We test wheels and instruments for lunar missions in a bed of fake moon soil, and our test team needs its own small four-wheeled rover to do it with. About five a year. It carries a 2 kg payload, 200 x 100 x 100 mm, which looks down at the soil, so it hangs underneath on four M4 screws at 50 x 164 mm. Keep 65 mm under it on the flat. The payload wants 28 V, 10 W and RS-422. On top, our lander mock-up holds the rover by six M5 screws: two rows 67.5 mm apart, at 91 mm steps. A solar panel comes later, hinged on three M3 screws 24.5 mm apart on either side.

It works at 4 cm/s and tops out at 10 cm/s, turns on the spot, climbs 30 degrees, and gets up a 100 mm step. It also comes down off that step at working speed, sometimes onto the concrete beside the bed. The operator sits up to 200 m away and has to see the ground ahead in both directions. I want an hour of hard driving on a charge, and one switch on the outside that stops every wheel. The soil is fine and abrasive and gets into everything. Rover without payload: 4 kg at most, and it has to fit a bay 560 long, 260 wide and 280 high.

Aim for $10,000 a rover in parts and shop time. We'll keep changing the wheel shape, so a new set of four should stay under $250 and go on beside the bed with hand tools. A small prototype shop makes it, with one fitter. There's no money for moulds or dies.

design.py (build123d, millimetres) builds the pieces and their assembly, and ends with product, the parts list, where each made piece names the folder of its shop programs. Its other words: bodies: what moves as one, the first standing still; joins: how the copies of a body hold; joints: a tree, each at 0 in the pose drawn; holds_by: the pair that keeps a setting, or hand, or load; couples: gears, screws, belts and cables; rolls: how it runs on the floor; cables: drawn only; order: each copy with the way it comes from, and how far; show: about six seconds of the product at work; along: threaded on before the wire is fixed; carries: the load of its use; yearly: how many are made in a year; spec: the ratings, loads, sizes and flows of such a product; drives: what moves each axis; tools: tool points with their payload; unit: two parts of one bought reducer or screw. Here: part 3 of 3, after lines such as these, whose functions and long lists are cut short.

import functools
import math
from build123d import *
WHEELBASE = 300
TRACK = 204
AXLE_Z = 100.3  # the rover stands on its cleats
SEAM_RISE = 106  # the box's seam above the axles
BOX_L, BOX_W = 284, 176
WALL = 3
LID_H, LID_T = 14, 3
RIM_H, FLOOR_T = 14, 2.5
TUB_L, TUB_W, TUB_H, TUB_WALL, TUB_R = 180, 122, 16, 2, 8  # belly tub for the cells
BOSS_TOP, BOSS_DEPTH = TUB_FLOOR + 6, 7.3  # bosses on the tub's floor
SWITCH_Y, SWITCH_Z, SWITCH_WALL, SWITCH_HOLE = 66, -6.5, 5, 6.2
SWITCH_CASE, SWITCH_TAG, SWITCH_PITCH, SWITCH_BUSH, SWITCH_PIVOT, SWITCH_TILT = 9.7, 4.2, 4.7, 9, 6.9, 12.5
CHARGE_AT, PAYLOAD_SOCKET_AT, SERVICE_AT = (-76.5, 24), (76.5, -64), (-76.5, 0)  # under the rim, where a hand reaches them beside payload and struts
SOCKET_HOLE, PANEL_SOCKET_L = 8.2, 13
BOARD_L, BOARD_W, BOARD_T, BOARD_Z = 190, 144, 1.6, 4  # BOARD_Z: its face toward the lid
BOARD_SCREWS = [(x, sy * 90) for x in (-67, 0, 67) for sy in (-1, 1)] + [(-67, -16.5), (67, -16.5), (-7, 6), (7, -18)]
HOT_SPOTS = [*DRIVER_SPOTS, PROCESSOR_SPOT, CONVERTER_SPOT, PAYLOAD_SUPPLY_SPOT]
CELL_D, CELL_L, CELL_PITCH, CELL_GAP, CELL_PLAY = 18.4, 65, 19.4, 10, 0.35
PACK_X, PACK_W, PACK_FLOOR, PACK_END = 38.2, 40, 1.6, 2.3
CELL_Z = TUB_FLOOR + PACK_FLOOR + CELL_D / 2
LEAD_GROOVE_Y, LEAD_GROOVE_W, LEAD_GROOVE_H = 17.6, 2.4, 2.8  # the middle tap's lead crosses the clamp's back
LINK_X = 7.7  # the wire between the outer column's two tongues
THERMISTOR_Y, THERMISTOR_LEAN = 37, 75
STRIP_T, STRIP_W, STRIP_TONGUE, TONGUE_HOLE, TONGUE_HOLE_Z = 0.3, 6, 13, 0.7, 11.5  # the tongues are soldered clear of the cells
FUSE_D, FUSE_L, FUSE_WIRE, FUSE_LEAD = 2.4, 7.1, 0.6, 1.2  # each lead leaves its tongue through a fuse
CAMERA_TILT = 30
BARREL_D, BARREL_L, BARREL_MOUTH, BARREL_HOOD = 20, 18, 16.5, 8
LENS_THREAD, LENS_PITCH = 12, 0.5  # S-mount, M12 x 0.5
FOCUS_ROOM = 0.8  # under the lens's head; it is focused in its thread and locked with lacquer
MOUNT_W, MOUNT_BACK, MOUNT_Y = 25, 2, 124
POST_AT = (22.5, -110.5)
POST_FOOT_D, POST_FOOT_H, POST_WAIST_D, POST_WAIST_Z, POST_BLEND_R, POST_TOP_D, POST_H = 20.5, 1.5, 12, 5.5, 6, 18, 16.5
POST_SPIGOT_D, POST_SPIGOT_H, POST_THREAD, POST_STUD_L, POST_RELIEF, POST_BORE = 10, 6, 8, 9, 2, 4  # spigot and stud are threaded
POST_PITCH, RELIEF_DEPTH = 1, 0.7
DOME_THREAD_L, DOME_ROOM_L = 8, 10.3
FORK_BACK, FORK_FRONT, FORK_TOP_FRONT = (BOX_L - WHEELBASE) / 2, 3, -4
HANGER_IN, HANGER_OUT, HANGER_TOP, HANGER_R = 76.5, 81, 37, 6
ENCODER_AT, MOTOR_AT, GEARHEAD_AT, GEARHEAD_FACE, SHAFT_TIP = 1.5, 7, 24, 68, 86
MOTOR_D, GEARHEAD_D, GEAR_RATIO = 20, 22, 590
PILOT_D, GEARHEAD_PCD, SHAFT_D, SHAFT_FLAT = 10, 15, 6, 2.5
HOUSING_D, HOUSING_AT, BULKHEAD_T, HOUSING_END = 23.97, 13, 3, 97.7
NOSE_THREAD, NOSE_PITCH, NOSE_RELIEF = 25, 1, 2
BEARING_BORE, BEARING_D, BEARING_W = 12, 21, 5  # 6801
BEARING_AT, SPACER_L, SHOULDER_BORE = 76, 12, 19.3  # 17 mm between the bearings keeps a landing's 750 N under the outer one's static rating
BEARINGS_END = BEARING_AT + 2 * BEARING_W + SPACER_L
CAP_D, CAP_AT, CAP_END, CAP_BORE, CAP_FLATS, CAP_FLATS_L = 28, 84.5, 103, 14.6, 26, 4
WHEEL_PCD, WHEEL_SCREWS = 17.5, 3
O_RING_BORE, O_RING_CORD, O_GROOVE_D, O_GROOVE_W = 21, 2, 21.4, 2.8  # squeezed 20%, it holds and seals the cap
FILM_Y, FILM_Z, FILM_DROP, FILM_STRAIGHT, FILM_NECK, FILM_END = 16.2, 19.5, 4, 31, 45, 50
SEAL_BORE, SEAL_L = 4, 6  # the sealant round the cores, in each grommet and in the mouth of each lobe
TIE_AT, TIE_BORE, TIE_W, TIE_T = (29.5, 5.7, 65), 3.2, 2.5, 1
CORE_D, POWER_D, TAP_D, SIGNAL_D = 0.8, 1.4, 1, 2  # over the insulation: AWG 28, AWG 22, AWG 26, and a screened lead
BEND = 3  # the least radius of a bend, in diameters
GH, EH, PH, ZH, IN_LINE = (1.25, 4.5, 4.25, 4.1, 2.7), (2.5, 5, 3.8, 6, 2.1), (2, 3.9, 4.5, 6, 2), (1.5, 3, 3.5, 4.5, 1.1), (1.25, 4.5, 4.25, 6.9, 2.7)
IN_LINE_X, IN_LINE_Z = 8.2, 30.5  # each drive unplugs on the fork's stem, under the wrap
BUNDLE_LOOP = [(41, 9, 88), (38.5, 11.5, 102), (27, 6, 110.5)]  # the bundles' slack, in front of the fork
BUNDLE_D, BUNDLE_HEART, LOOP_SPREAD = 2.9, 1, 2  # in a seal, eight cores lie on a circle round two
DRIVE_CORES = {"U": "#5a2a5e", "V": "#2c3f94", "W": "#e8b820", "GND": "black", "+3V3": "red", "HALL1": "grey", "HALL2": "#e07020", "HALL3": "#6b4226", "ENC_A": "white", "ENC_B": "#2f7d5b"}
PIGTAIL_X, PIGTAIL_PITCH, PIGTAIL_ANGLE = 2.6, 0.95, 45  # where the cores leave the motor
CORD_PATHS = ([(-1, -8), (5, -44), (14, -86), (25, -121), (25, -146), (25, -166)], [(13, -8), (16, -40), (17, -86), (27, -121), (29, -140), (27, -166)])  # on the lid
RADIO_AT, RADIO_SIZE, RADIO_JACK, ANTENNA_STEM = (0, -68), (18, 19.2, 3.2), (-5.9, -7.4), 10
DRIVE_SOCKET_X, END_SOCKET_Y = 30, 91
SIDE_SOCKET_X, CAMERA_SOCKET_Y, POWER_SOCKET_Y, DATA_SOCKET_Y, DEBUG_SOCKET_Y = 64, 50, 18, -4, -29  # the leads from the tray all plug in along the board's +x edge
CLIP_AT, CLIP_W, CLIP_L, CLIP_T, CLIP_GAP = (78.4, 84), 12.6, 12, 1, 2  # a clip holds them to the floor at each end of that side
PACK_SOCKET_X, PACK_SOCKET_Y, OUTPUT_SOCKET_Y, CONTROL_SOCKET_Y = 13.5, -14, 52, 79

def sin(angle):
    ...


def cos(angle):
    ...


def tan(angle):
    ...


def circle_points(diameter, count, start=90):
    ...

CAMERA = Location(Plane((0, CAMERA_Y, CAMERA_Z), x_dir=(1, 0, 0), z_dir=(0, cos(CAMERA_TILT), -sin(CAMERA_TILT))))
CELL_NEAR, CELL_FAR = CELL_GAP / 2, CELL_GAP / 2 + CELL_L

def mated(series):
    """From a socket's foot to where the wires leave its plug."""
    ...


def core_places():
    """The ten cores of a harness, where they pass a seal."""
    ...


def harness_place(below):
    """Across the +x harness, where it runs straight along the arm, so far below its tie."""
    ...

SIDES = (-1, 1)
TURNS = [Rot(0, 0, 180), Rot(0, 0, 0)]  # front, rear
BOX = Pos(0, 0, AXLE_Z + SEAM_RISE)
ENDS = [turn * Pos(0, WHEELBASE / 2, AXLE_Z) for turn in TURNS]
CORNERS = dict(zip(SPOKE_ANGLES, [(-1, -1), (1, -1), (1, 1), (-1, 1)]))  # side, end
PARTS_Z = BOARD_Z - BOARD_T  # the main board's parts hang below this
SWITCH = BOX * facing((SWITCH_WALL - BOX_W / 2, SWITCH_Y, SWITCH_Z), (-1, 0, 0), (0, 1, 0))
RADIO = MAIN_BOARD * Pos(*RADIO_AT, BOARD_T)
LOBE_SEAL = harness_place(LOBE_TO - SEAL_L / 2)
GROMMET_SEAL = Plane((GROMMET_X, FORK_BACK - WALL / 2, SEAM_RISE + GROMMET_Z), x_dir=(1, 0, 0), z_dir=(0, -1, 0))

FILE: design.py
# ================================================================ Wiring
# Supply: eight Li-ion cells in series, 28.8 V and 3.3 Ah, reach the monitor board by the two pack plugs (five leads and a thermistor each).
#   Every lead is fused at its cell: 4 A in a pack's plus and minus, 0.5 A in its three taps.
#   The monitor has its own small processor, so that it balances and guards the pack while the rover is off; its FETs open at 2.8 A, behind a 3 A fuse.
#   The main switch and the charge socket (33.6 V, 1 A) hang on its control plug. The switch carries no load: ON pulls down the gate of a 60 V 19 A FET in the plus,
#   which raises the bus in 3 ms at 1.2 A; CHARGE that of a second one, behind a diode from the charge socket. The middle position is the stop: both FETs open
#   within 60 ms, as they do if a lead breaks, and every drive is cut. The power plug takes switched plus, minus and two opto-coupled status lines to the main board.
# Rails on the main board: the pack's own voltage, 2.2 A at the peak (four drivers at 0.43 A, the payload's supply 0.4 A, converter); 3.3 V, 0.9 A, from a step-down
#   converter; 28 V, 0.36 A, for the payload alone, from a buck-boost module.
# Each motor: three phases from its own three-phase driver (2.5 A), whose comparator opens the bridge through gates at 0.46 A; the processor reads the shunt,
#   and holds 0.28 A (2 N m) for long and 0.43 A (3 N m) over a step. Hall sensors and encoder each pass a 2k2 pull-up and a filter of 1k and 1 nF; each Hall sensor
#   has an interrupt line of its own, each encoder a timer. All go by the drive plug and the lead plug on the fork's stem, whose ten ways are wired alike on all
#   four drives: U, V, W, ground, 3.3 V, Hall 1 to 3, encoder A and B. There are no brakes. A watchdog resets the processor, which disables the drivers.
# Service socket, by the debug plug: 3.3 V reference, SWDIO, ground, SWCLK, reset, the processor's and the radio's boot lines, and watchdog off, which the
#   programmer's plug links to the reference. Firmware is loaded and recovered with the box shut; the radio's passes through the processor.
# Each camera: 3.3 V and SPI by its signal plug. Payload socket: 28 V and RS-422 by the data plug, whose socket takes no other and has a TVS array on each pair.
def cable(d, colour, place, stations):
    """A cable through (point, direction) stations of this place."""
    placed = [((place * Pos(point)).position, ((place * Pos(way)).position - place.position).normalized()) for point, way in stations]
    return {"d": d, "finish": colour, "through": [["chassis", [round(v, 2) for v in point], [round(v, 3) for v in way]] for point, way in placed]}


def curved(points, first, last):
    """The stations of a curve through these points, which leaves and arrives in the given directions."""
    points = [Vector(p) for p in points]
    ways = [(b - a).normalized() + (c - b).normalized() for a, b, c in zip(points, points[1:], points[2:])]
    return list(zip(points, [Vector(first), *ways, Vector(last)]))


def laid(d, colour, place, corners):
    """A cable in straight runs, bent at each corner."""
    corners = [Vector(p) for p in corners]
    ways = [(b - a).normalized() for a, b in zip(corners, corners[1:])]
    stations = [(corners[0], ways[0])]
    for corner, before, after in zip(corners[1:], ways, ways[1:]):
        reach = BEND * d * tan(before.get_angle(after) / 2)
        stations += [(corner - before * reach, before), (corner + after * reach, after)]
    return cable(d, colour, place, [*stations, (corners[-1], ways[-1])])


def harness(twist):
    """Planes across the +x harness, with the spread of its cores: through the lobe's seal, up the arm through the tie, round a loop that twists it, through the grommet's seal."""
    tied = (TIE_BORE - CORE_D) / BUNDLE_D
    planes = [(LOBE_SEAL.offset(-SEAL_L - 2), 1.4), *[(LOBE_SEAL.offset(way * SEAL_L / 2), 1) for way in SIDES], *[(harness_place(-way * TIE_W), tied) for way in SIDES]]
    entry = [GROMMET_SEAL.offset(way * SEAL_L / 2) for way in SIDES]
    loop = curved([planes[-1][0].origin, *BUNDLE_LOOP, entry[0].origin], (0, 0, 1), (0, -1, 0))[1:-1]
    for (point, way), spread in zip(loop, (LOOP_SPREAD, LOOP_SPREAD, 1)):
        across = planes[-1][0].x_dir
        across = (across - across.project_to_line(way)).rotate(Axis((0, 0, 0), way), twist / (len(loop) + 1))
        planes.append((Plane(point, x_dir=across, z_dir=way), spread))
    return planes + [(Plane(plane.origin, x_dir=(cos(twist), 0, sin(twist)), z_dir=plane.z_dir), 1) for plane in (*entry, entry[1].offset(12))]


def drive_leads(end, side):
    """One drive's pigtail, out of the sleeve's window to the stem; and its harness, from there to the board.

    Both drive sockets of an end have way 1 toward its -x, so the -x harness, whose path is the other's mirror image, takes half a turn in its loop.
    """
    plug_y, plug_z = END_SOCKET_Y - GH[3] / 2 + mated(GH) - WHEELBASE / 2, SEAM_RISE + PARTS_Z - GH[2] / 2
    up, r, planes, leads = Vector(0, 0, 1), MOTOR_D / 2, harness(180 if side < 0 else 0), []
    for k, (colour, (u, v)) in enumerate(zip(DRIVE_CORES.values(), core_places())):
        x, way = PIGTAIL_X + k * PIGTAIL_PITCH, k - (len(DRIVE_CORES) - 1) / 2
        pin = Vector(IN_LINE_X + way * IN_LINE[0], FORK_FRONT + IN_LINE[2] / 2, IN_LINE_Z)
        pigtail = curved([(x, r * cos(PIGTAIL_ANGLE), r * sin(PIGTAIL_ANGLE)), (x, 7.5, 13.5), pin - up * mated(IN_LINE)], (0, 1, 2), up)
        core = [(pin, up), *[(plane.from_local_coords((u * spread, v * spread)), plane.z_dir) for plane, spread in planes],
                (Vector(DRIVE_SOCKET_X + side * way * GH[0], plug_y, plug_z), Vector(0, -1, 0))]
        leads += [cable(CORE_D, f"{colour} plastic", end, [[(side * v.X, v.Y, v.Z) for v in station] for station in path]) for path in (pigtail, core)]
    return leads


def pack_leads(side):
    """A pack's minus and plus, its three taps, its middle link and its thermistor's pair."""
    place, inner, outer, z = BOX * TURNS[side > 0], PACK_X - CELL_PITCH / 2, PACK_X + CELL_PITCH / 2, CELL_Z + TONGUE_HOLE_Z
    near, far = CELL_NEAR + FUSE_L + 2 * FUSE_LEAD, CELL_FAR - FUSE_L - 2 * FUSE_LEAD
    bead = Vector(inner - (CELL_D / 2 + 0.8) * sin(THERMISTOR_LEAN), THERMISTOR_Y - 3.5, CELL_Z + (CELL_D / 2 + 0.8) * cos(THERMISTOR_LEAN))
    pins = {n: side * PACK_SOCKET_Y + n * EH[0] for n in range(-3, 4)}
    power_y, tap_y, over = near + BEND * POWER_D + 0.1, far - BEND * TAP_D - 0.1, z + 2

    def plug(n, height):
        return [(PACK_SOCKET_X, pins[n], height), (PACK_SOCKET_X, pins[n], BOSS_TOP + BOARD_T + mated(EH))]

    return [
        *[laid(POWER_D, colour, place, [(inner, row * near, z), (inner, row * power_y, z), (inner - 9, row * power_y, z), *plug(2 * row, z)])
          for row, colour in zip(SIDES, ("black plastic", "red plastic"))],
        *[laid(TAP_D, "yellow plastic", place, [(inner, row * far, z), (inner, row * tap_y, z), (7, row * tap_y, z), (7, pins[row], z), *plug(row, z)]) for row in SIDES],
        laid(TAP_D, "white plastic", place, [(outer, near, z), (outer, LEAD_GROOVE_Y, z), (outer - 5, LEAD_GROOVE_Y, over), (inner - 11.5, LEAD_GROOVE_Y, over), *plug(0, over)]),
        laid(POWER_D, "white plastic", place, [(PACK_X + LINK_X, row * (CELL_NEAR - STRIP_T), z) for row in SIDES]),
        laid(CORE_D, "grey plastic", place, [bead, bead - Vector(0, 2.5, 0), (PACK_SOCKET_X, bead.Y - 6, z - 3), *plug(3, z - 3)]),
    ]


def control_leads():
    """From the monitor's control plug, side by side behind the pack: minus and plus of the charge socket, then the switch's ON, common and CHARGE tags."""
    out_z, (jack_x, jack_y), jack_z = BOSS_TOP + BOARD_T + mated(PH), CHARGE_AT, PANEL_SOCKET_L - RIM_H
    level, tag_x, lane = out_z + BEND * TAP_D + 0.1, SWITCH_WALL - BOX_W / 2 + SWITCH_CASE + SWITCH_TAG, 1.3 * TAP_D

    def run(n, y, z):
        """Up out of the way that is n from the plug's middle, round the pack's corner, and along the tub to y."""
        x, back, side = n * PH[0], TUB_L / 2 + 2.5 + n * lane, tag_x + BEND * TAP_D + 0.3 + (2 - n) * lane
        return [(x, CONTROL_SOCKET_Y, out_z), (x, CONTROL_SOCKET_Y, level), (x, back, level), (side, back, level), (side, y, z)]

    return [
        *[laid(TAP_D, f"{colour} plastic", BOX, [*run(n, jack_y + 28, level), *[(jack_x + way * lane, jack_y + y, jack_z + z) for y, z in ((16, -2.5), (9, 4.5), (0, 4.5), (0, 0))]])
          for n, way, colour in ((-2, 1, "black"), (-1, -1, "orange"))],
        *[laid(TAP_D, f"{colour} plastic", BOX, [*run(n + 1, SWITCH_Y + n * SWITCH_PITCH, SWITCH_Z), (tag_x, SWITCH_Y + n * SWITCH_PITCH, SWITCH_Z)])
          for n, colour in ((-1, "red"), (0, "grey"), (1, "yellow"))],
    ]


def box_leads():
    """Power, cameras, payload, service and antenna.

    The leads from tray to lid are held by the clips and lie along the +x wall. They are long enough for the lid to lie open beside that wall like a book's cover:
    there all their plugs go in from above, and as the lid is turned over they fold back beside the board's edge, clear of the seam.
    """
    floor, out_z, in_z = FLOOR_T - RIM_H, BOSS_TOP + BOARD_T + mated(EH), PARTS_Z - mated(EH)
    low, level, deep = floor + CLIP_T + CLIP_GAP / 2, out_z + BEND * POWER_D + 1.6, floor + SIGNAL_D / 2
    jack_z, wall, clip_y = PANEL_SOCKET_L - RIM_H, BOX_W / 2 - WALL - 2.7, CLIP_AT[1]
    header, back = (CAMERA * Pos(0, 0, -BARREL_L - MOUNT_BACK - 4)).position, Vector(0, -cos(CAMERA_TILT), sin(CAMERA_TILT))
    jack = (RADIO * Pos(*RADIO_JACK, 2.4)).position - BOX.position

    def power(n, lane):
        """Up out of the monitor's plug, behind the pack, through the clip and over a loop, to the same way of the main board's plug; the lanes lie side by side."""
        start, x, y = n * EH[0], wall - 8 + lane, POWER_SOCKET_Y + n * EH[0]
        return [(start, OUTPUT_SOCKET_Y, out_z), (start, OUTPUT_SOCKET_Y, level), (start, TUB_L / 2 + lane, level), (x, TUB_L / 2 + lane, low), (x, clip_y - 8, low),
                (x, clip_y - 20, 7), (x, clip_y - 32, 7), (x, clip_y - 44, low), (x, y, low), (SIDE_SOCKET_X, y, in_z - BEND * POWER_D - 0.3), (SIDE_SOCKET_X, y, in_z)]

    camera = [header, header + back * 5, (0, 110.5, -3), (12, 110.5, low), (57, 110.5, low), (wall, 95.5, low), (wall, clip_y - 7, low), (wall, clip_y - 16, low + 3.5),
              (wall, CAMERA_SOCKET_Y - 14, low + 3.5), (SIDE_SOCKET_X, CAMERA_SOCKET_Y - 14, deep), (SIDE_SOCKET_X, CAMERA_SOCKET_Y, deep), (SIDE_SOCKET_X, CAMERA_SOCKET_Y, PARTS_Z - mated(GH))]
    service = [(*SERVICE_AT, jack_z), (*SERVICE_AT, 6), (SERVICE_AT[0], SERVICE_AT[1] - 12, 6), (SERVICE_AT[0], SERVICE_AT[1] - 32, deep), (SERVICE_AT[0], -clip_y - 10, deep),
               (wall - 3, -clip_y - 10, low), (wall - 3, 7 - clip_y, low), (wall, 18 - clip_y, 6), (wall, DEBUG_SOCKET_Y - 21, 6), (wall, DEBUG_SOCKET_Y, low),
               (SIDE_SOCKET_X, DEBUG_SOCKET_Y, low), (SIDE_SOCKET_X, DEBUG_SOCKET_Y, PARTS_Z - mated(ZH))]
    return [
        *[laid(d, f"{colour} plastic", BOX, power(n, lane))
          for n, lane, d, colour in ((-1.5, 4.5, POWER_D, "red"), (-0.5, 2.8, POWER_D, "black"), (0.5, 1.3, TAP_D, "blue"), (1.5, 0, TAP_D, "green"))],
        *[laid(SIGNAL_D, "grey plastic", BOX, [(x, end * y, z) for x, y, z in camera]) for end in SIDES],
        laid(SIGNAL_D, "blue plastic", BOX, [(*PAYLOAD_SOCKET_AT, jack_z), (*PAYLOAD_SOCKET_AT, 8), (PAYLOAD_SOCKET_AT[0], PAYLOAD_SOCKET_AT[1] + 22, 8), (wall, DATA_SOCKET_Y - 14, low),
                                             (wall, DATA_SOCKET_Y, low), (SIDE_SOCKET_X, DATA_SOCKET_Y, low), (SIDE_SOCKET_X, DATA_SOCKET_Y, PARTS_Z - mated(ZH))]),
        laid(SIGNAL_D, "white plastic", BOX, service),
        laid(1.13, "black plastic", BOX, [(*POST_AT, LID_H + POST_H + POST_SPIGOT_H - ANTENNA_STEM), (*POST_AT, -5.5), (jack.X, jack.Y, -5.5), jack]),
    ]


def pull_cord():
    """A loop of red cord, hitched round the rear axle and led up onto the lid."""
    lid = SEAM_RISE + LID_H + 1
    return [cable(1.5, "red cord", ENDS[1], curved([(x, 0, -FILM_Z - FILM_DROP - 1), (x, 14.9, -15.7), (x, 17.6, -2), (x, 13.5, 30), (path[0][0], 8, 88), (path[0][0], 4, 112),
                                                    *[(*p, lid) for p in path]], (0, 1, 0), (0, -1, 0)))
            for x, path in zip((-1, 2), CORD_PATHS)]


# ================================================================ Product
def copies(piece, *numbers):
    return [f"{piece}-{n}" for n in numbers]


def some(piece, count, k=1):
    """The k-th set of so many copies."""
    return copies(piece, *range(count * (k - 1) + 1, count * k + 1))


def put(names, way=None, travel=30, **more):
    return {"put": [names] if isinstance(names, str) else names, **({"from": list(way), "travel": travel} if way else {}), **more}


def thread(male, d, pitch, start, end):
    return {"male": male, "d": d, "pitch": pitch, "from": list(start), "to": list(end)}


def made(folder, material, finish, **more):
    return {"folder": folder, "material": material, "finish": finish, **more}


def bought(name, material, finish, grams, **more):
    return {"bought": name, "material": material, "finish": finish, "grams": grams, **more}


def standard(name):
    return {"bought": name, "finish": "stainless steel"}


def tape(name, finish, grams):
    return bought(name, "PVC" if "vinyl" in name else "PET", finish, grams, flexible=True)


UP, DOWN = (0, 0, 1), (0, 0, -1)
ALUMINIUM = "aluminium 6061-T6"
GEARMOTOR = "brushless motor 20 mm 24 V 5 W with 3.3 V Hall sensors, planetary gearbox 22 mm 590:1 3 N m (3.8 N m briefly), and encoder"
TOGGLE = "toggle switch M6, on-off-on, SPDT, gold-plated contacts, 0.5 A 48 V DC"  # it switches only the FETs' gates: 1.5 mA at the full pack's 33.6 V
LENS = "wide-angle lens, S-mount M12 x 0.5"
CAMERA_WAY = (0, cos(CAMERA_TILT), -sin(CAMERA_TILT))
NUMBERED = list(enumerate(CORNERS.items(), 1))


def outrigger_of(k):
    side, end = list(CORNERS.values())[k - 1]
    return f"{'Left' if side == end else 'Right'} outrigger-{1 + (end > 0)}"


def fused_tabs(k):
    """The fuse in each tab of the k-th pack that has one."""
    return {f"Bridge tab-{2 * k - 1}": f"Tap fuse-{3 * k - 2}", f"Bridge tab-{2 * k}": f"Tap fuse-{3 * k - 1}", f"Terminal tab-{4 * k}": f"Tap fuse-{3 * k}",
            f"Terminal tab-{4 * k - 3}": f"Pack fuse-{2 * k - 1}", f"Terminal tab-{4 * k - 1}": f"Pack fuse-{2 * k}"}


def drive_steps(k, side):
    out, inward = (side, 0, 0), (-side, 0, 0)
    inner, outer = some("Bearing inner ring", 2, k), some("Bearing outer ring", 2, k)
    return [
        {"group": f"cap {k}", "steps": [put(f"Nose cap-{k}"), put(f"Felt ring-{k}", out, 10)]},
        {"group": f"spindle {k}", "steps": [
            put(f"Wheel mount-{k}"), put(f"@cap {k}", inward), put([inner[1], outer[1]], inward), put(f"Inner spacer-{k}", inward), put(f"Outer spacer-{k}", inward),
            put([inner[0], outer[0]], inward), put(f"Circlip-{k}", inward, 10)]},
        {"group": f"hub cap {k}", "steps": [put(f"Hub cap-{k}"), put(f"Cap ring-{k}", inward, 10)]},
        {"group": f"drive {k}", "steps": [
            put(f"Drive housing-{k}"), put([f"{part}-{k}" for part in ("Gearhead", "Gearhead output", "Motor", "Motor rotor", "Encoder")], inward, 80),
            put(some("Gearhead screw", 3, k), out), put(f"@spindle {k}", out), put(outrigger_of(k), inward, 80)]},
    ]


def end_steps(k, end):
    out, inward = (0, end, 0), (0, -end, 0)
    ahead = (0, end * CAMERA_WAY[1], CAMERA_WAY[2])
    behind = [-v for v in ahead]
    return [
        {"group": f"camera {k}", "steps": [
            put(f"Camera mount-{k}"), put(f"Camera barrel-{k}", ahead), put(f"Camera module-{k}", behind), put(some("Camera screw", 2, k), behind), put([f"Lens body-{k}", f"Lens glass-{k}"], ahead)]},
        # Each outrigger comes on its drive. The housing is the mandrel that lines ring and sleeve up; only then are the lap screws put in, and last of all the struts
        {"group": f"end frame {k}", "steps": [
            put(f"Fork-{k}"), put(f"Axle sleeve-{k}", DOWN), put(some("Stem screw", 2, k), inward),
            *[put(f"@drive {n}", (side, 0, 0), 90) for n, (_, (side, at)) in NUMBERED if at == end], put(some("Clamp screw", 2, k), out), put(some("Lap screw", 4, k), inward)]},
    ]


def pack_steps(k, end):
    """Each cell gets its insulator and each tongue its fuse; then the tabs are welded on."""
    steps, fuses = [], fused_tabs(k)
    for pair, row in zip((2 * k - 1, 2 * k), SIDES):
        out, inward, bridge = (0, end * row, 0), (0, -end * row, 0), f"Bridge tab-{pair}"
        welds = [put(bridge), put(fuses[bridge], inward)]
        for n, column in zip((2 * pair - 1, 2 * pair), SIDES):
            tab = f"Terminal tab-{n}"
            steps.append({"group": f"cell {n}", "steps": [put(f"Cell-{n}"), put(f"Cell insulator-{n}", (0, end * column, 0))]})
            if tab in fuses:
                steps.append({"group": f"tab {n}", "steps": [put(tab), put(fuses[tab], out)]})
            welds += [put(f"@cell {n}", inward), put(f"@tab {n}" if tab in fuses else tab, inward)]
        steps.append({"group": f"cell pair {pair}", "steps": welds})
    return steps


def tray_steps():
    return [
        put("Tray-1"), put(some("Dowel", 2), UP), put(["Main switch-1", "Switch lever-1"], (1, 0, 0), 22), put("Switch nut-1", (-1, 0, 0)),
        put(["Charge socket-1", "Payload socket-1", "Service socket-1"], DOWN), put(copies("Thin nut", 2, 3, 4), UP),
        {"group": "monitor", "steps": [put("Monitor board-1"), put([*some("Pack socket", 2), "Power socket-2", "Control socket-1"], UP)]},
        put("@monitor", UP), put(some("Monitor screw", 4), UP), put(some("Cell holder", 2), UP), *[put(f"@cell pair {n}", UP) for n in range(1, 5)],
        put(some("Thermistor", 2), UP), put(some("Cell pad", 8), UP), put(some("Cell clamp", 2), UP), put(some("Pack screw", 6), UP),
        put(["Power plug-2", "Control plug-1"], UP), put(some("Pack plug", 2), UP),
        put("@camera 1", UP), put("@camera 2", UP), put(some("Mount screw", 4), UP), put(some("Cable clip", 2), UP),
    ]


def lid_steps():
    return [
        {"group": "post", "steps": [put("Antenna post-1"), put("Antenna-1", UP), put("Antenna dome-1", UP)]},
        {"group": "main board", "steps": [put("Main board-1"), put(["Radio module-1", "Payload supply-1", *some("Drive socket", 4), *some("Signal socket", 2), "Data socket-1", "Debug socket-1", "Power socket-1"], DOWN)]},
        {"group": "lid", "steps": [  # it lies open beside the tray's +x wall, where the tray's leads reach it
            put("Lid-1"), put("@post", UP), put("Thin nut-1", DOWN), *[put(some("Grommet", 2, k), (0, end, 0), 10) for k, end in enumerate(SIDES, 1)],
            put(some("Thermal pad", len(HOT_SPOTS)), DOWN), put("@main board", DOWN), put(some("Board screw", len(BOARD_SCREWS)), DOWN),
            *[put(some("Drive plug", 2, k), path=[[0, 5 * end, 0], [0, 0, -20]]) for k, end in enumerate(SIDES, 1)], put(some("Harness seal", 4), in_place="poured"),
            put([*some("Signal plug", 2), "Data plug-1", "Debug plug-1", "Power plug-1"], DOWN)]},
        put("@lid", UP), put(some("Lid screw", 4), UP), put(some("Tape dot", 4), UP),
        put(["Seam band-1", "Switch side band-1"], in_place="wound"), *[put(f"End tape-{k}", (0, end, 0)) for k, end in enumerate(SIDES, 1)],
    ]


def running_gear_steps():
    steps = [put(f"@end frame {k}", (0, end, 0), 40) for k, end in enumerate(SIDES, 1)]
    steps += [put(some("Tab screw", 4), UP), put(some("Tab screw", 4, 2), DOWN)]
    for n, side in enumerate((1, -1, -1, 1), 1):
        steps += [put(f"Strut-{n}", DOWN, 60), put(f"Strut screw-{n}", (-side, 0, 0)), put(f"Strut screw-{n + 4}", (side, 0, 0))]
    for k, end in enumerate(SIDES, 1):
        steps += [put(some("Lead socket", 2, k), (0, end, 0)), put(some("Lead plug", 2, k), path=[[0, 0, -4], [0, 20 * end, 0]])]
    for k, (_, (side, _)) in NUMBERED:
        steps += [put(names, (side, 0, 0)) for names in (f"Hanger tape-{k}", f"Wheel-{k}", f"Hub plate-{k}", some("Wheel screw", WHEEL_SCREWS, k), f"@hub cap {k}")]
    steps += [put(some("Cable tie", 4), in_place="tied")]
    steps += [put(some(wrap, count), in_place="wound") for wrap, count in (("Axle film", 2), ("Film tape", 2), ("Housing tape", 4), ("Stem wrap", 2))]
    return steps + [put(some("Harness seal", 4, 2), in_place="poured")]


def joins():
    pairs = [(dowel, "Tray-1", "press") for dowel in some("Dowel", 2)]
    pairs += [("Radio module-1", "Main board-1", "solder"), ("Payload supply-1", "Main board-1", "solder")]
    pairs += [(pad, "Lid-1", "glue") for pad in some("Thermal pad", len(HOT_SPOTS))]  # they cling by their own tack
    pairs += [(name, "Lid-1", "glue") for name in (*some("Tape dot", 4), *some("End tape", 2), "Seam band-1", "Switch side band-1")]
    for kind, count in (("Drive", 4), ("Signal", 2), ("Data", 1), ("Debug", 1), ("Power", 2), ("Pack", 2), ("Control", 1)):
        for n in range(1, count + 1):
            board = "Monitor board-1" if kind in ("Pack", "Control") or (kind, n) == ("Power", 2) else "Main board-1"
            pairs += [(f"{kind} socket-{n}", board, "solder"), (f"{kind} plug-{n}", f"{kind} socket-{n}", "press")]  # plugs latch by a catch or a ramp
    for n in range(1, 5):
        pairs += [(f"Lead socket-{n}", f"Fork-{(n + 1) // 2}", "glue"), (f"Lead plug-{n}", f"Lead socket-{n}", "press")]  # on double-sided tape
        pairs += [(f"Harness seal-{n}", f"Grommet-{n}", "glue"), (f"Harness seal-{n + 4}", f"Stem wrap-{(n + 1) // 2}", "glue")]  # the sealant is its own glue
    for n in range(1, 9):
        pairs += [(f"Terminal tab-{n}", f"Cell-{n}", "weld"), (f"Bridge tab-{(n + 1) // 2}", f"Cell-{n}", "weld")]
        pairs += [(f"{piece}-{n}", f"Cell-{n}", "glue") for piece in ("Cell pad", "Cell insulator")]
    for k in (1, 2):
        pairs += [(f"Thermistor-{k}", f"Cell-{4 * k - 1}", "glue"), (f"Film tape-{k}", f"Axle film-{k}", "glue"), (f"Stem wrap-{k}", f"Axle film-{k}", "glue"),
                  (f"Stem wrap-{k}", f"Fork-{k}", "glue"), (f"Camera mount-{k}", "Tray-1", "glue"), (f"Cable clip-{k}", "Tray-1", "glue")]
        pairs += [(fuse, tab, "solder") for tab, fuse in fused_tabs(k).items()]
    for k, (_, (_, end)) in NUMBERED:
        frame, housing = 1 + (end > 0), f"Drive housing-{k}"
        pairs += [(housing, f"Axle sleeve-{frame}", "clamp"), (f"Housing tape-{k}", housing, "glue"), (f"Axle film-{frame}", housing, "glue"),
                  (f"Hanger tape-{k}", outrigger_of(k), "glue"), (f"Cap ring-{k}", f"Wheel-{k}", "press"),
                  (f"Circlip-{k}", f"Wheel mount-{k}", "snap"),
                  (f"Wheel mount-{k}", f"Gearhead output-{k}", "glue")]  # retaining compound, which cures after the nose cap is home
    return [list(pair) for pair in pairs]


product = {
    "name": "CubeRover 2U lunar rover prototype",
    "yearly": 5,
    "pieces": {
        "Tray": made("tray", ALUMINIUM, "aluminium"),
        "Lid": made("lid", ALUMINIUM, "#e6e8ea satin aluminium"),
        "Fork": made("fork", ALUMINIUM, "aluminium"),
        "Left outrigger": made("left_outrigger", ALUMINIUM, "aluminium"),
        "Right outrigger": made("right_outrigger", ALUMINIUM, "aluminium"),
        "Axle sleeve": made("axle_sleeve", ALUMINIUM, "aluminium"),
        "Strut": made("strut", "aluminium 3003-H14", "aluminium"),
        "Drive housing": made("drive_housing", ALUMINIUM, "aluminium", threads=[thread(True, NOSE_THREAD, NOSE_PITCH, (0, 0, HANGER_OUT + NOSE_RELIEF), (0, 0, HOUSING_END))]),
        "Nose cap": made("nose_cap", ALUMINIUM, "aluminium", threads=[thread(False, NOSE_THREAD, NOSE_PITCH, (0, 0, CAP_AT), (0, 0, BEARINGS_END - NOSE_RELIEF))]),
        "Wheel mount": made("wheel_mount", "alloy steel 42CrMo4", "blackened steel"),  # as sold, 30 HRC: it yields at 700 MPa, and the flat alone would ask 275
        "Inner spacer": made("inner_spacer", ALUMINIUM, "aluminium"),
        "Outer spacer": made("outer_spacer", ALUMINIUM, "aluminium"),
        "Felt ring": made("felt_ring", "felt", "grey felt"),
        "Wheel": made("wheel", "PETG", "#d9d4c7 plastic"),
        "Hub plate": made("hub_plate", "stainless steel 304", "stainless steel"),
        "Hub cap": made("hub_cap", "acetal (POM)", "#e4e4de plastic"),
        "Antenna post": made("antenna_post", "acetal (POM)", "white plastic", threads=[
            thread(True, POST_THREAD, POST_PITCH, (0, 0, -POST_RELIEF), (0, 0, -POST_STUD_L)),
            thread(True, POST_SPIGOT_D, POST_PITCH, (0, 0, POST_H + POST_RELIEF), (0, 0, POST_H + POST_SPIGOT_H))]),
        "Antenna dome": made("antenna_dome", "acetal (POM)", "black plastic", threads=[thread(False, POST_SPIGOT_D, POST_PITCH, (0, 0, 0), (0, 0, DOME_THREAD_L))]),
        "Camera barrel": made("camera_barrel", ALUMINIUM, "aluminium"),
        "Camera mount": made("camera_mount", "resin", "light grey plastic"),
        "Cell holder": made("cell_holder", "ASA", "light grey plastic"),
        "Cell clamp": made("cell_clamp", "ASA", "light grey plastic"),
        "Terminal tab": made("terminal_tab", "nickel silver", "nickel silver"),
        "Bridge tab": made("bridge_tab", "nickel silver", "nickel silver"),
        "Thermal pad": made("thermal_pad", "silicone", "blue rubber"),
        "Main board": made("main_board", "FR4", "green"),
        "Monitor board": made("monitor_board", "FR4", "green"),
        "Gearhead": bought(GEARMOTOR, "stainless steel", "stainless steel", 45,
                           threads=[thread(False, 2, 0.4, (x, y, GEARHEAD_FACE), (x, y, GEARHEAD_FACE - 4.5)) for x, y in circle_points(GEARHEAD_PCD, 3)]),
        "Gearhead output": bought(GEARMOTOR, "steel", "steel", 46),
        "Motor": bought(GEARMOTOR, "steel", "blackened steel", 17),
        "Motor rotor": bought(GEARMOTOR, "steel", "steel", 7),
        "Encoder": bought(GEARMOTOR, "plastic", "black plastic", 4),
        "Bearing inner ring": standard("BEARING 6801"),
        "Bearing outer ring": standard("BEARING 6801"),
        "Circlip": bought("shaft circlip DIN 471 12 x 1, groove 11.5 x 1.1", "spring steel", "blackened spring steel", 0.5),
        "Cell": bought("lithium-ion cell 18650, 3.6 V 3.3 Ah, flat top, sleeved steel can", "steel DC01", "#7fc06a paint", 47),
        "Cell insulator": bought("self-adhesive fish-paper insulating ring for 18650, 18 x 10 x 0.25", "card", "#2f6b55 paint", 0.05),
        "Pack fuse": bought("axial fuse 2.4 x 7.1, fast, 4 A 125 V, in a shrink sleeve", "ceramic", "green plastic", 0.2),
        "Tap fuse": bought("axial fuse 2.4 x 7.1, fast, 0.5 A 125 V, in a shrink sleeve", "ceramic", "yellow plastic", 0.2),
        "Cell pad": bought("silicone foam tape 6 x 1.6", "foam", "black rubber", 0.15),
        "Cap ring": {"bought": f"ORING {O_RING_BORE}x{O_RING_CORD}", "material": "rubber NBR", "finish": "black rubber"},
        "Thermistor": bought("NTC thermistor 10k", "epoxy", "black plastic", 0.3),
        "Main switch": bought(TOGGLE, "brass and plastic", "black plastic", 3.5, threads=[thread(True, 6, 0.75, (0, 0, 0.5), (0, 0, SWITCH_BUSH))]),
        "Switch lever": bought(TOGGLE, "brass", "black rubber", 0.9),
        "Switch nut": bought("dust boot nut M6 x 0.75", "brass", "black rubber", 1.5, threads=[thread(False, 6, 0.75, (0, 0, 0), (0, 0, SWITCH_BUSH - SWITCH_WALL))]),
        "Charge socket": bought("sealed DC barrel socket 5.5 x 2.1, panel M8, 48 V 3 A", "brass", "nickel", 3, threads=[thread(True, 8, 1, (0, 0, 0), (0, 0, -8))]),
        "Payload socket": bought("sealed push-pull socket, 6 pins, panel M8, 60 V 2 A", "brass", "nickel", 5, threads=[thread(True, 8, 1, (0, 0, 0), (0, 0, -8))]),
        "Service socket": bought("sealed push-pull socket, 8 pins, panel M8, 60 V 1 A", "brass", "nickel", 5, threads=[thread(True, 8, 1, (0, 0, 0), (0, 0, -8))]),
        "Radio module": bought("Wi-Fi module ESP32-WROOM-32UE, 802.11n, 3.3 V", "FR4 and steel", "tinned", 2.5),
        "Payload supply": bought("buck-boost converter module 17.5 x 11.25 x 3.42, 5-36 V in, set to 28 V, 0.5 A", "plastic", "black plastic", 2),
        "Antenna": bought("helical antenna 2.4 GHz with coax lead", "copper and plastic", "copper", 2),
        "Camera module": bought("camera module 5 MP, SPI, 3.3 V", "FR4", "green plastic", 2),
        "Lens body": bought(LENS, "aluminium", "black paint", 3, threads=[thread(True, LENS_THREAD, LENS_PITCH, (0, 0, FOCUS_ROOM - BARREL_HOOD), (0, 0, 1 - BARREL_L))]),
        "Lens glass": bought(LENS, "glass", "clear", 2),
        **{f"{kind} {half}": bought(f"JST {series} {half}, {ways} ways, {amps} A", "PA6", "white plastic", ways / 20)
           for kind, series, ways, amps in (("Drive", "GH", 10, 1), ("Signal", "GH", 6, 1), ("Data", "ZH", 7, 1), ("Debug", "ZH", 8, 1), ("Power", "EH", 4, 3), ("Pack", "EH", 7, 3),
                                            ("Control", "PH", 5, 2))
           for half in ("socket", "plug")},
        **{f"Lead {half}": bought(f"wire-to-wire {half}, 1.25 pitch, 10 ways, 50 V 1 A", "PA6", "white plastic", 0.5) for half in ("socket", "plug")},
        "Grommet": bought("neoprene grommet 6 x 4 for a 3 mm wall", "rubber CR", "black rubber", 0.3, flexible=True),
        "Harness seal": bought("one-part polyurethane sealant", "polyurethane rubber", "black rubber", 0.05),

        "Cable tie": bought(f"miniature nylon cable tie, {TIE_W} wide, drawn round a {TIE_BORE} bundle", "pa66", "red plastic", 0.2),
        "Cable clip": bought("self-adhesive nylon clip for flat cable, 10 x 2", "pa66", "white plastic", 0.3),
        "Seam band": tape("vinyl sealing tape 8 mm", "black plastic", 0.9),
        "Switch side band": tape("vinyl sealing tape 8 mm, notched", "black plastic", 0.9),
        "End tape": tape("vinyl sealing tape 25 mm", "black plastic", 0.3),
        "Tape dot": tape("polyester masking dot 9 mm", "#1f6b52 plastic", 0.02),
        "Housing tape": tape("polyester tape 23 mm", "#145c43 plastic", 0.6),
        "Stem wrap": tape("polyester tape 38 mm", "#145c43 plastic", 1.4),
        "Hanger tape": tape("polyimide tape 12 mm", "#c8900a plastic", 0.03),
        "Film tape": tape("polyimide tape 5 mm", "#e0b416 plastic", 0.05),
        "Axle film": tape("polyester dust film 100 mm", "clear", 3),
        "Dowel": standard("ISO2338 3x8"),
        "Thin nut": standard("ISO4035 M8x1"),
        # Screws, nuts and nose caps go in with medium thread locker, which also seals the tapped holes that go through; in plastics, with a nylon patch
        "Lid screw": standard("ISO4762 M3x16"),
        "Clamp screw": standard("ISO4762 M3x10"),
        "Camera screw": standard("ISO4762 M2x8"),
        "Gearhead screw": standard("ISO4762 M2x6"),
        "Tab screw": standard("ISO7380 M5x10"),
        "Pack screw": standard("ISO7380 M3x25"),
        "Monitor screw": standard("ISO7380 M3x6"),
        "Wheel screw": standard("ISO7380 M3x10"),
        **{f"{use} screw": standard("ISO7380 M3x12") for use in ("Lap", "Stem")},
        **{f"{use} screw": standard("ISO7380 M3x8") for use in ("Board", "Mount", "Strut")},
    },
    "bodies": {
        "chassis": ["Tray-1"],
        **{f"{name} wheel": [*[f"{part}-{k}" for part in ("Wheel", "Hub plate", "Hub cap", "Cap ring", "Wheel mount", "Gearhead output", "Inner spacer", "Circlip")],
                             *some("Bearing inner ring", 2, k), *some("Wheel screw", WHEEL_SCREWS, k)] for k, (name, _) in NUMBERED},
        **{f"{name} rotor": [f"Motor rotor-{k}"] for k, (name, _) in NUMBERED},
        "switch lever": ["Switch lever-1"],
    },
    "joins": joins(),
    "joints": [
        *[{"name": f"{name} {part}", "type": "hinge", "on": "chassis", "moves": f"{name} {part}", "at": [side * x, end * WHEELBASE / 2, AXLE_Z], "axis": [1, 0, 0]}
          for part, x in (("wheel", BEARING_AT + BEARING_W + SPACER_L / 2), ("rotor", (MOTOR_AT + GEARHEAD_AT) / 2)) for name, (side, end) in CORNERS.items()],
        {"name": "main switch", "type": "hinge", "on": "chassis", "moves": "switch lever", "at": list((SWITCH * Pos(0, 0, SWITCH_PIVOT)).position), "axis": [0, 0, -1],
         "range": [-SWITCH_TILT, SWITCH_TILT], "holds_by": ["Main switch-1", "Switch lever-1"]},
    ],
    "couples": [{"follows": f"{name} rotor", "drive": f"{name} wheel", "ratio": GEAR_RATIO, "between": [f"Motor rotor-{k}", f"Gearhead output-{k}"], "unit": True}
                for k, (name, _) in NUMBERED],
    # 57 degrees a second is 10 cm/s, with the motor at 5,600 rpm
    "drives": [{"joint": f"{name} wheel", "by": [f"Motor-{k}", f"Motor rotor-{k}"], "rated": 2, "peak": 3, "speed": 57, "brake": False} for k, (name, _) in NUMBERED],
    "tools": [{"on": "Tray-1", "at": [0, 0, AXLE_Z + SEAM_RISE - RIM_H - TUB_H], "payload_kg": 2}],
    "carries": [{"on": ["Tray-1"], "newtons": 20}],
    "rolls": {"along": [0, -1, 0], "wheels": [[f"{name} wheel", f"Wheel-{k}"] for k, (name, _) in NUMBERED]},
    "cables": [*[lead for end in ENDS for side in SIDES for lead in drive_leads(end, side)], *pack_leads(-1), *pack_leads(1), *control_leads(), *box_leads(), *pull_cord()],
    "order": [
        *[step for k, (_, (side, _)) in NUMBERED for step in drive_steps(k, side)],
        *[step for k, end in enumerate(SIDES, 1) for step in end_steps(k, end) + pack_steps(k, end)],
        *tray_steps(), *lid_steps(), *running_gear_steps(),
    ],
    "show": [
        {"move": {"main switch": SWITCH_TILT}, "seconds": 0.5},
        {"move": {"roll": 350}, "seconds": 3.5},
        {"move": {"roll": 150}, "seconds": 2},
    ],
    "spec": {
        "grams": 3540, "size": [241, 500, 250], "volts": 28.8,
        "loads": [  # the loaded rover as an axle lands beside a spoke, off a 100 step onto rigid ground at 4 cm/s; and a drive's peak
            {"on": "Wheel-1", "newtons": 360, "way": [0, 0, 1], "at": [-TRACK / 2, -WHEELBASE / 2, 0]}, {"joint": "front right wheel", "newton_metres": 3}],
    },
}
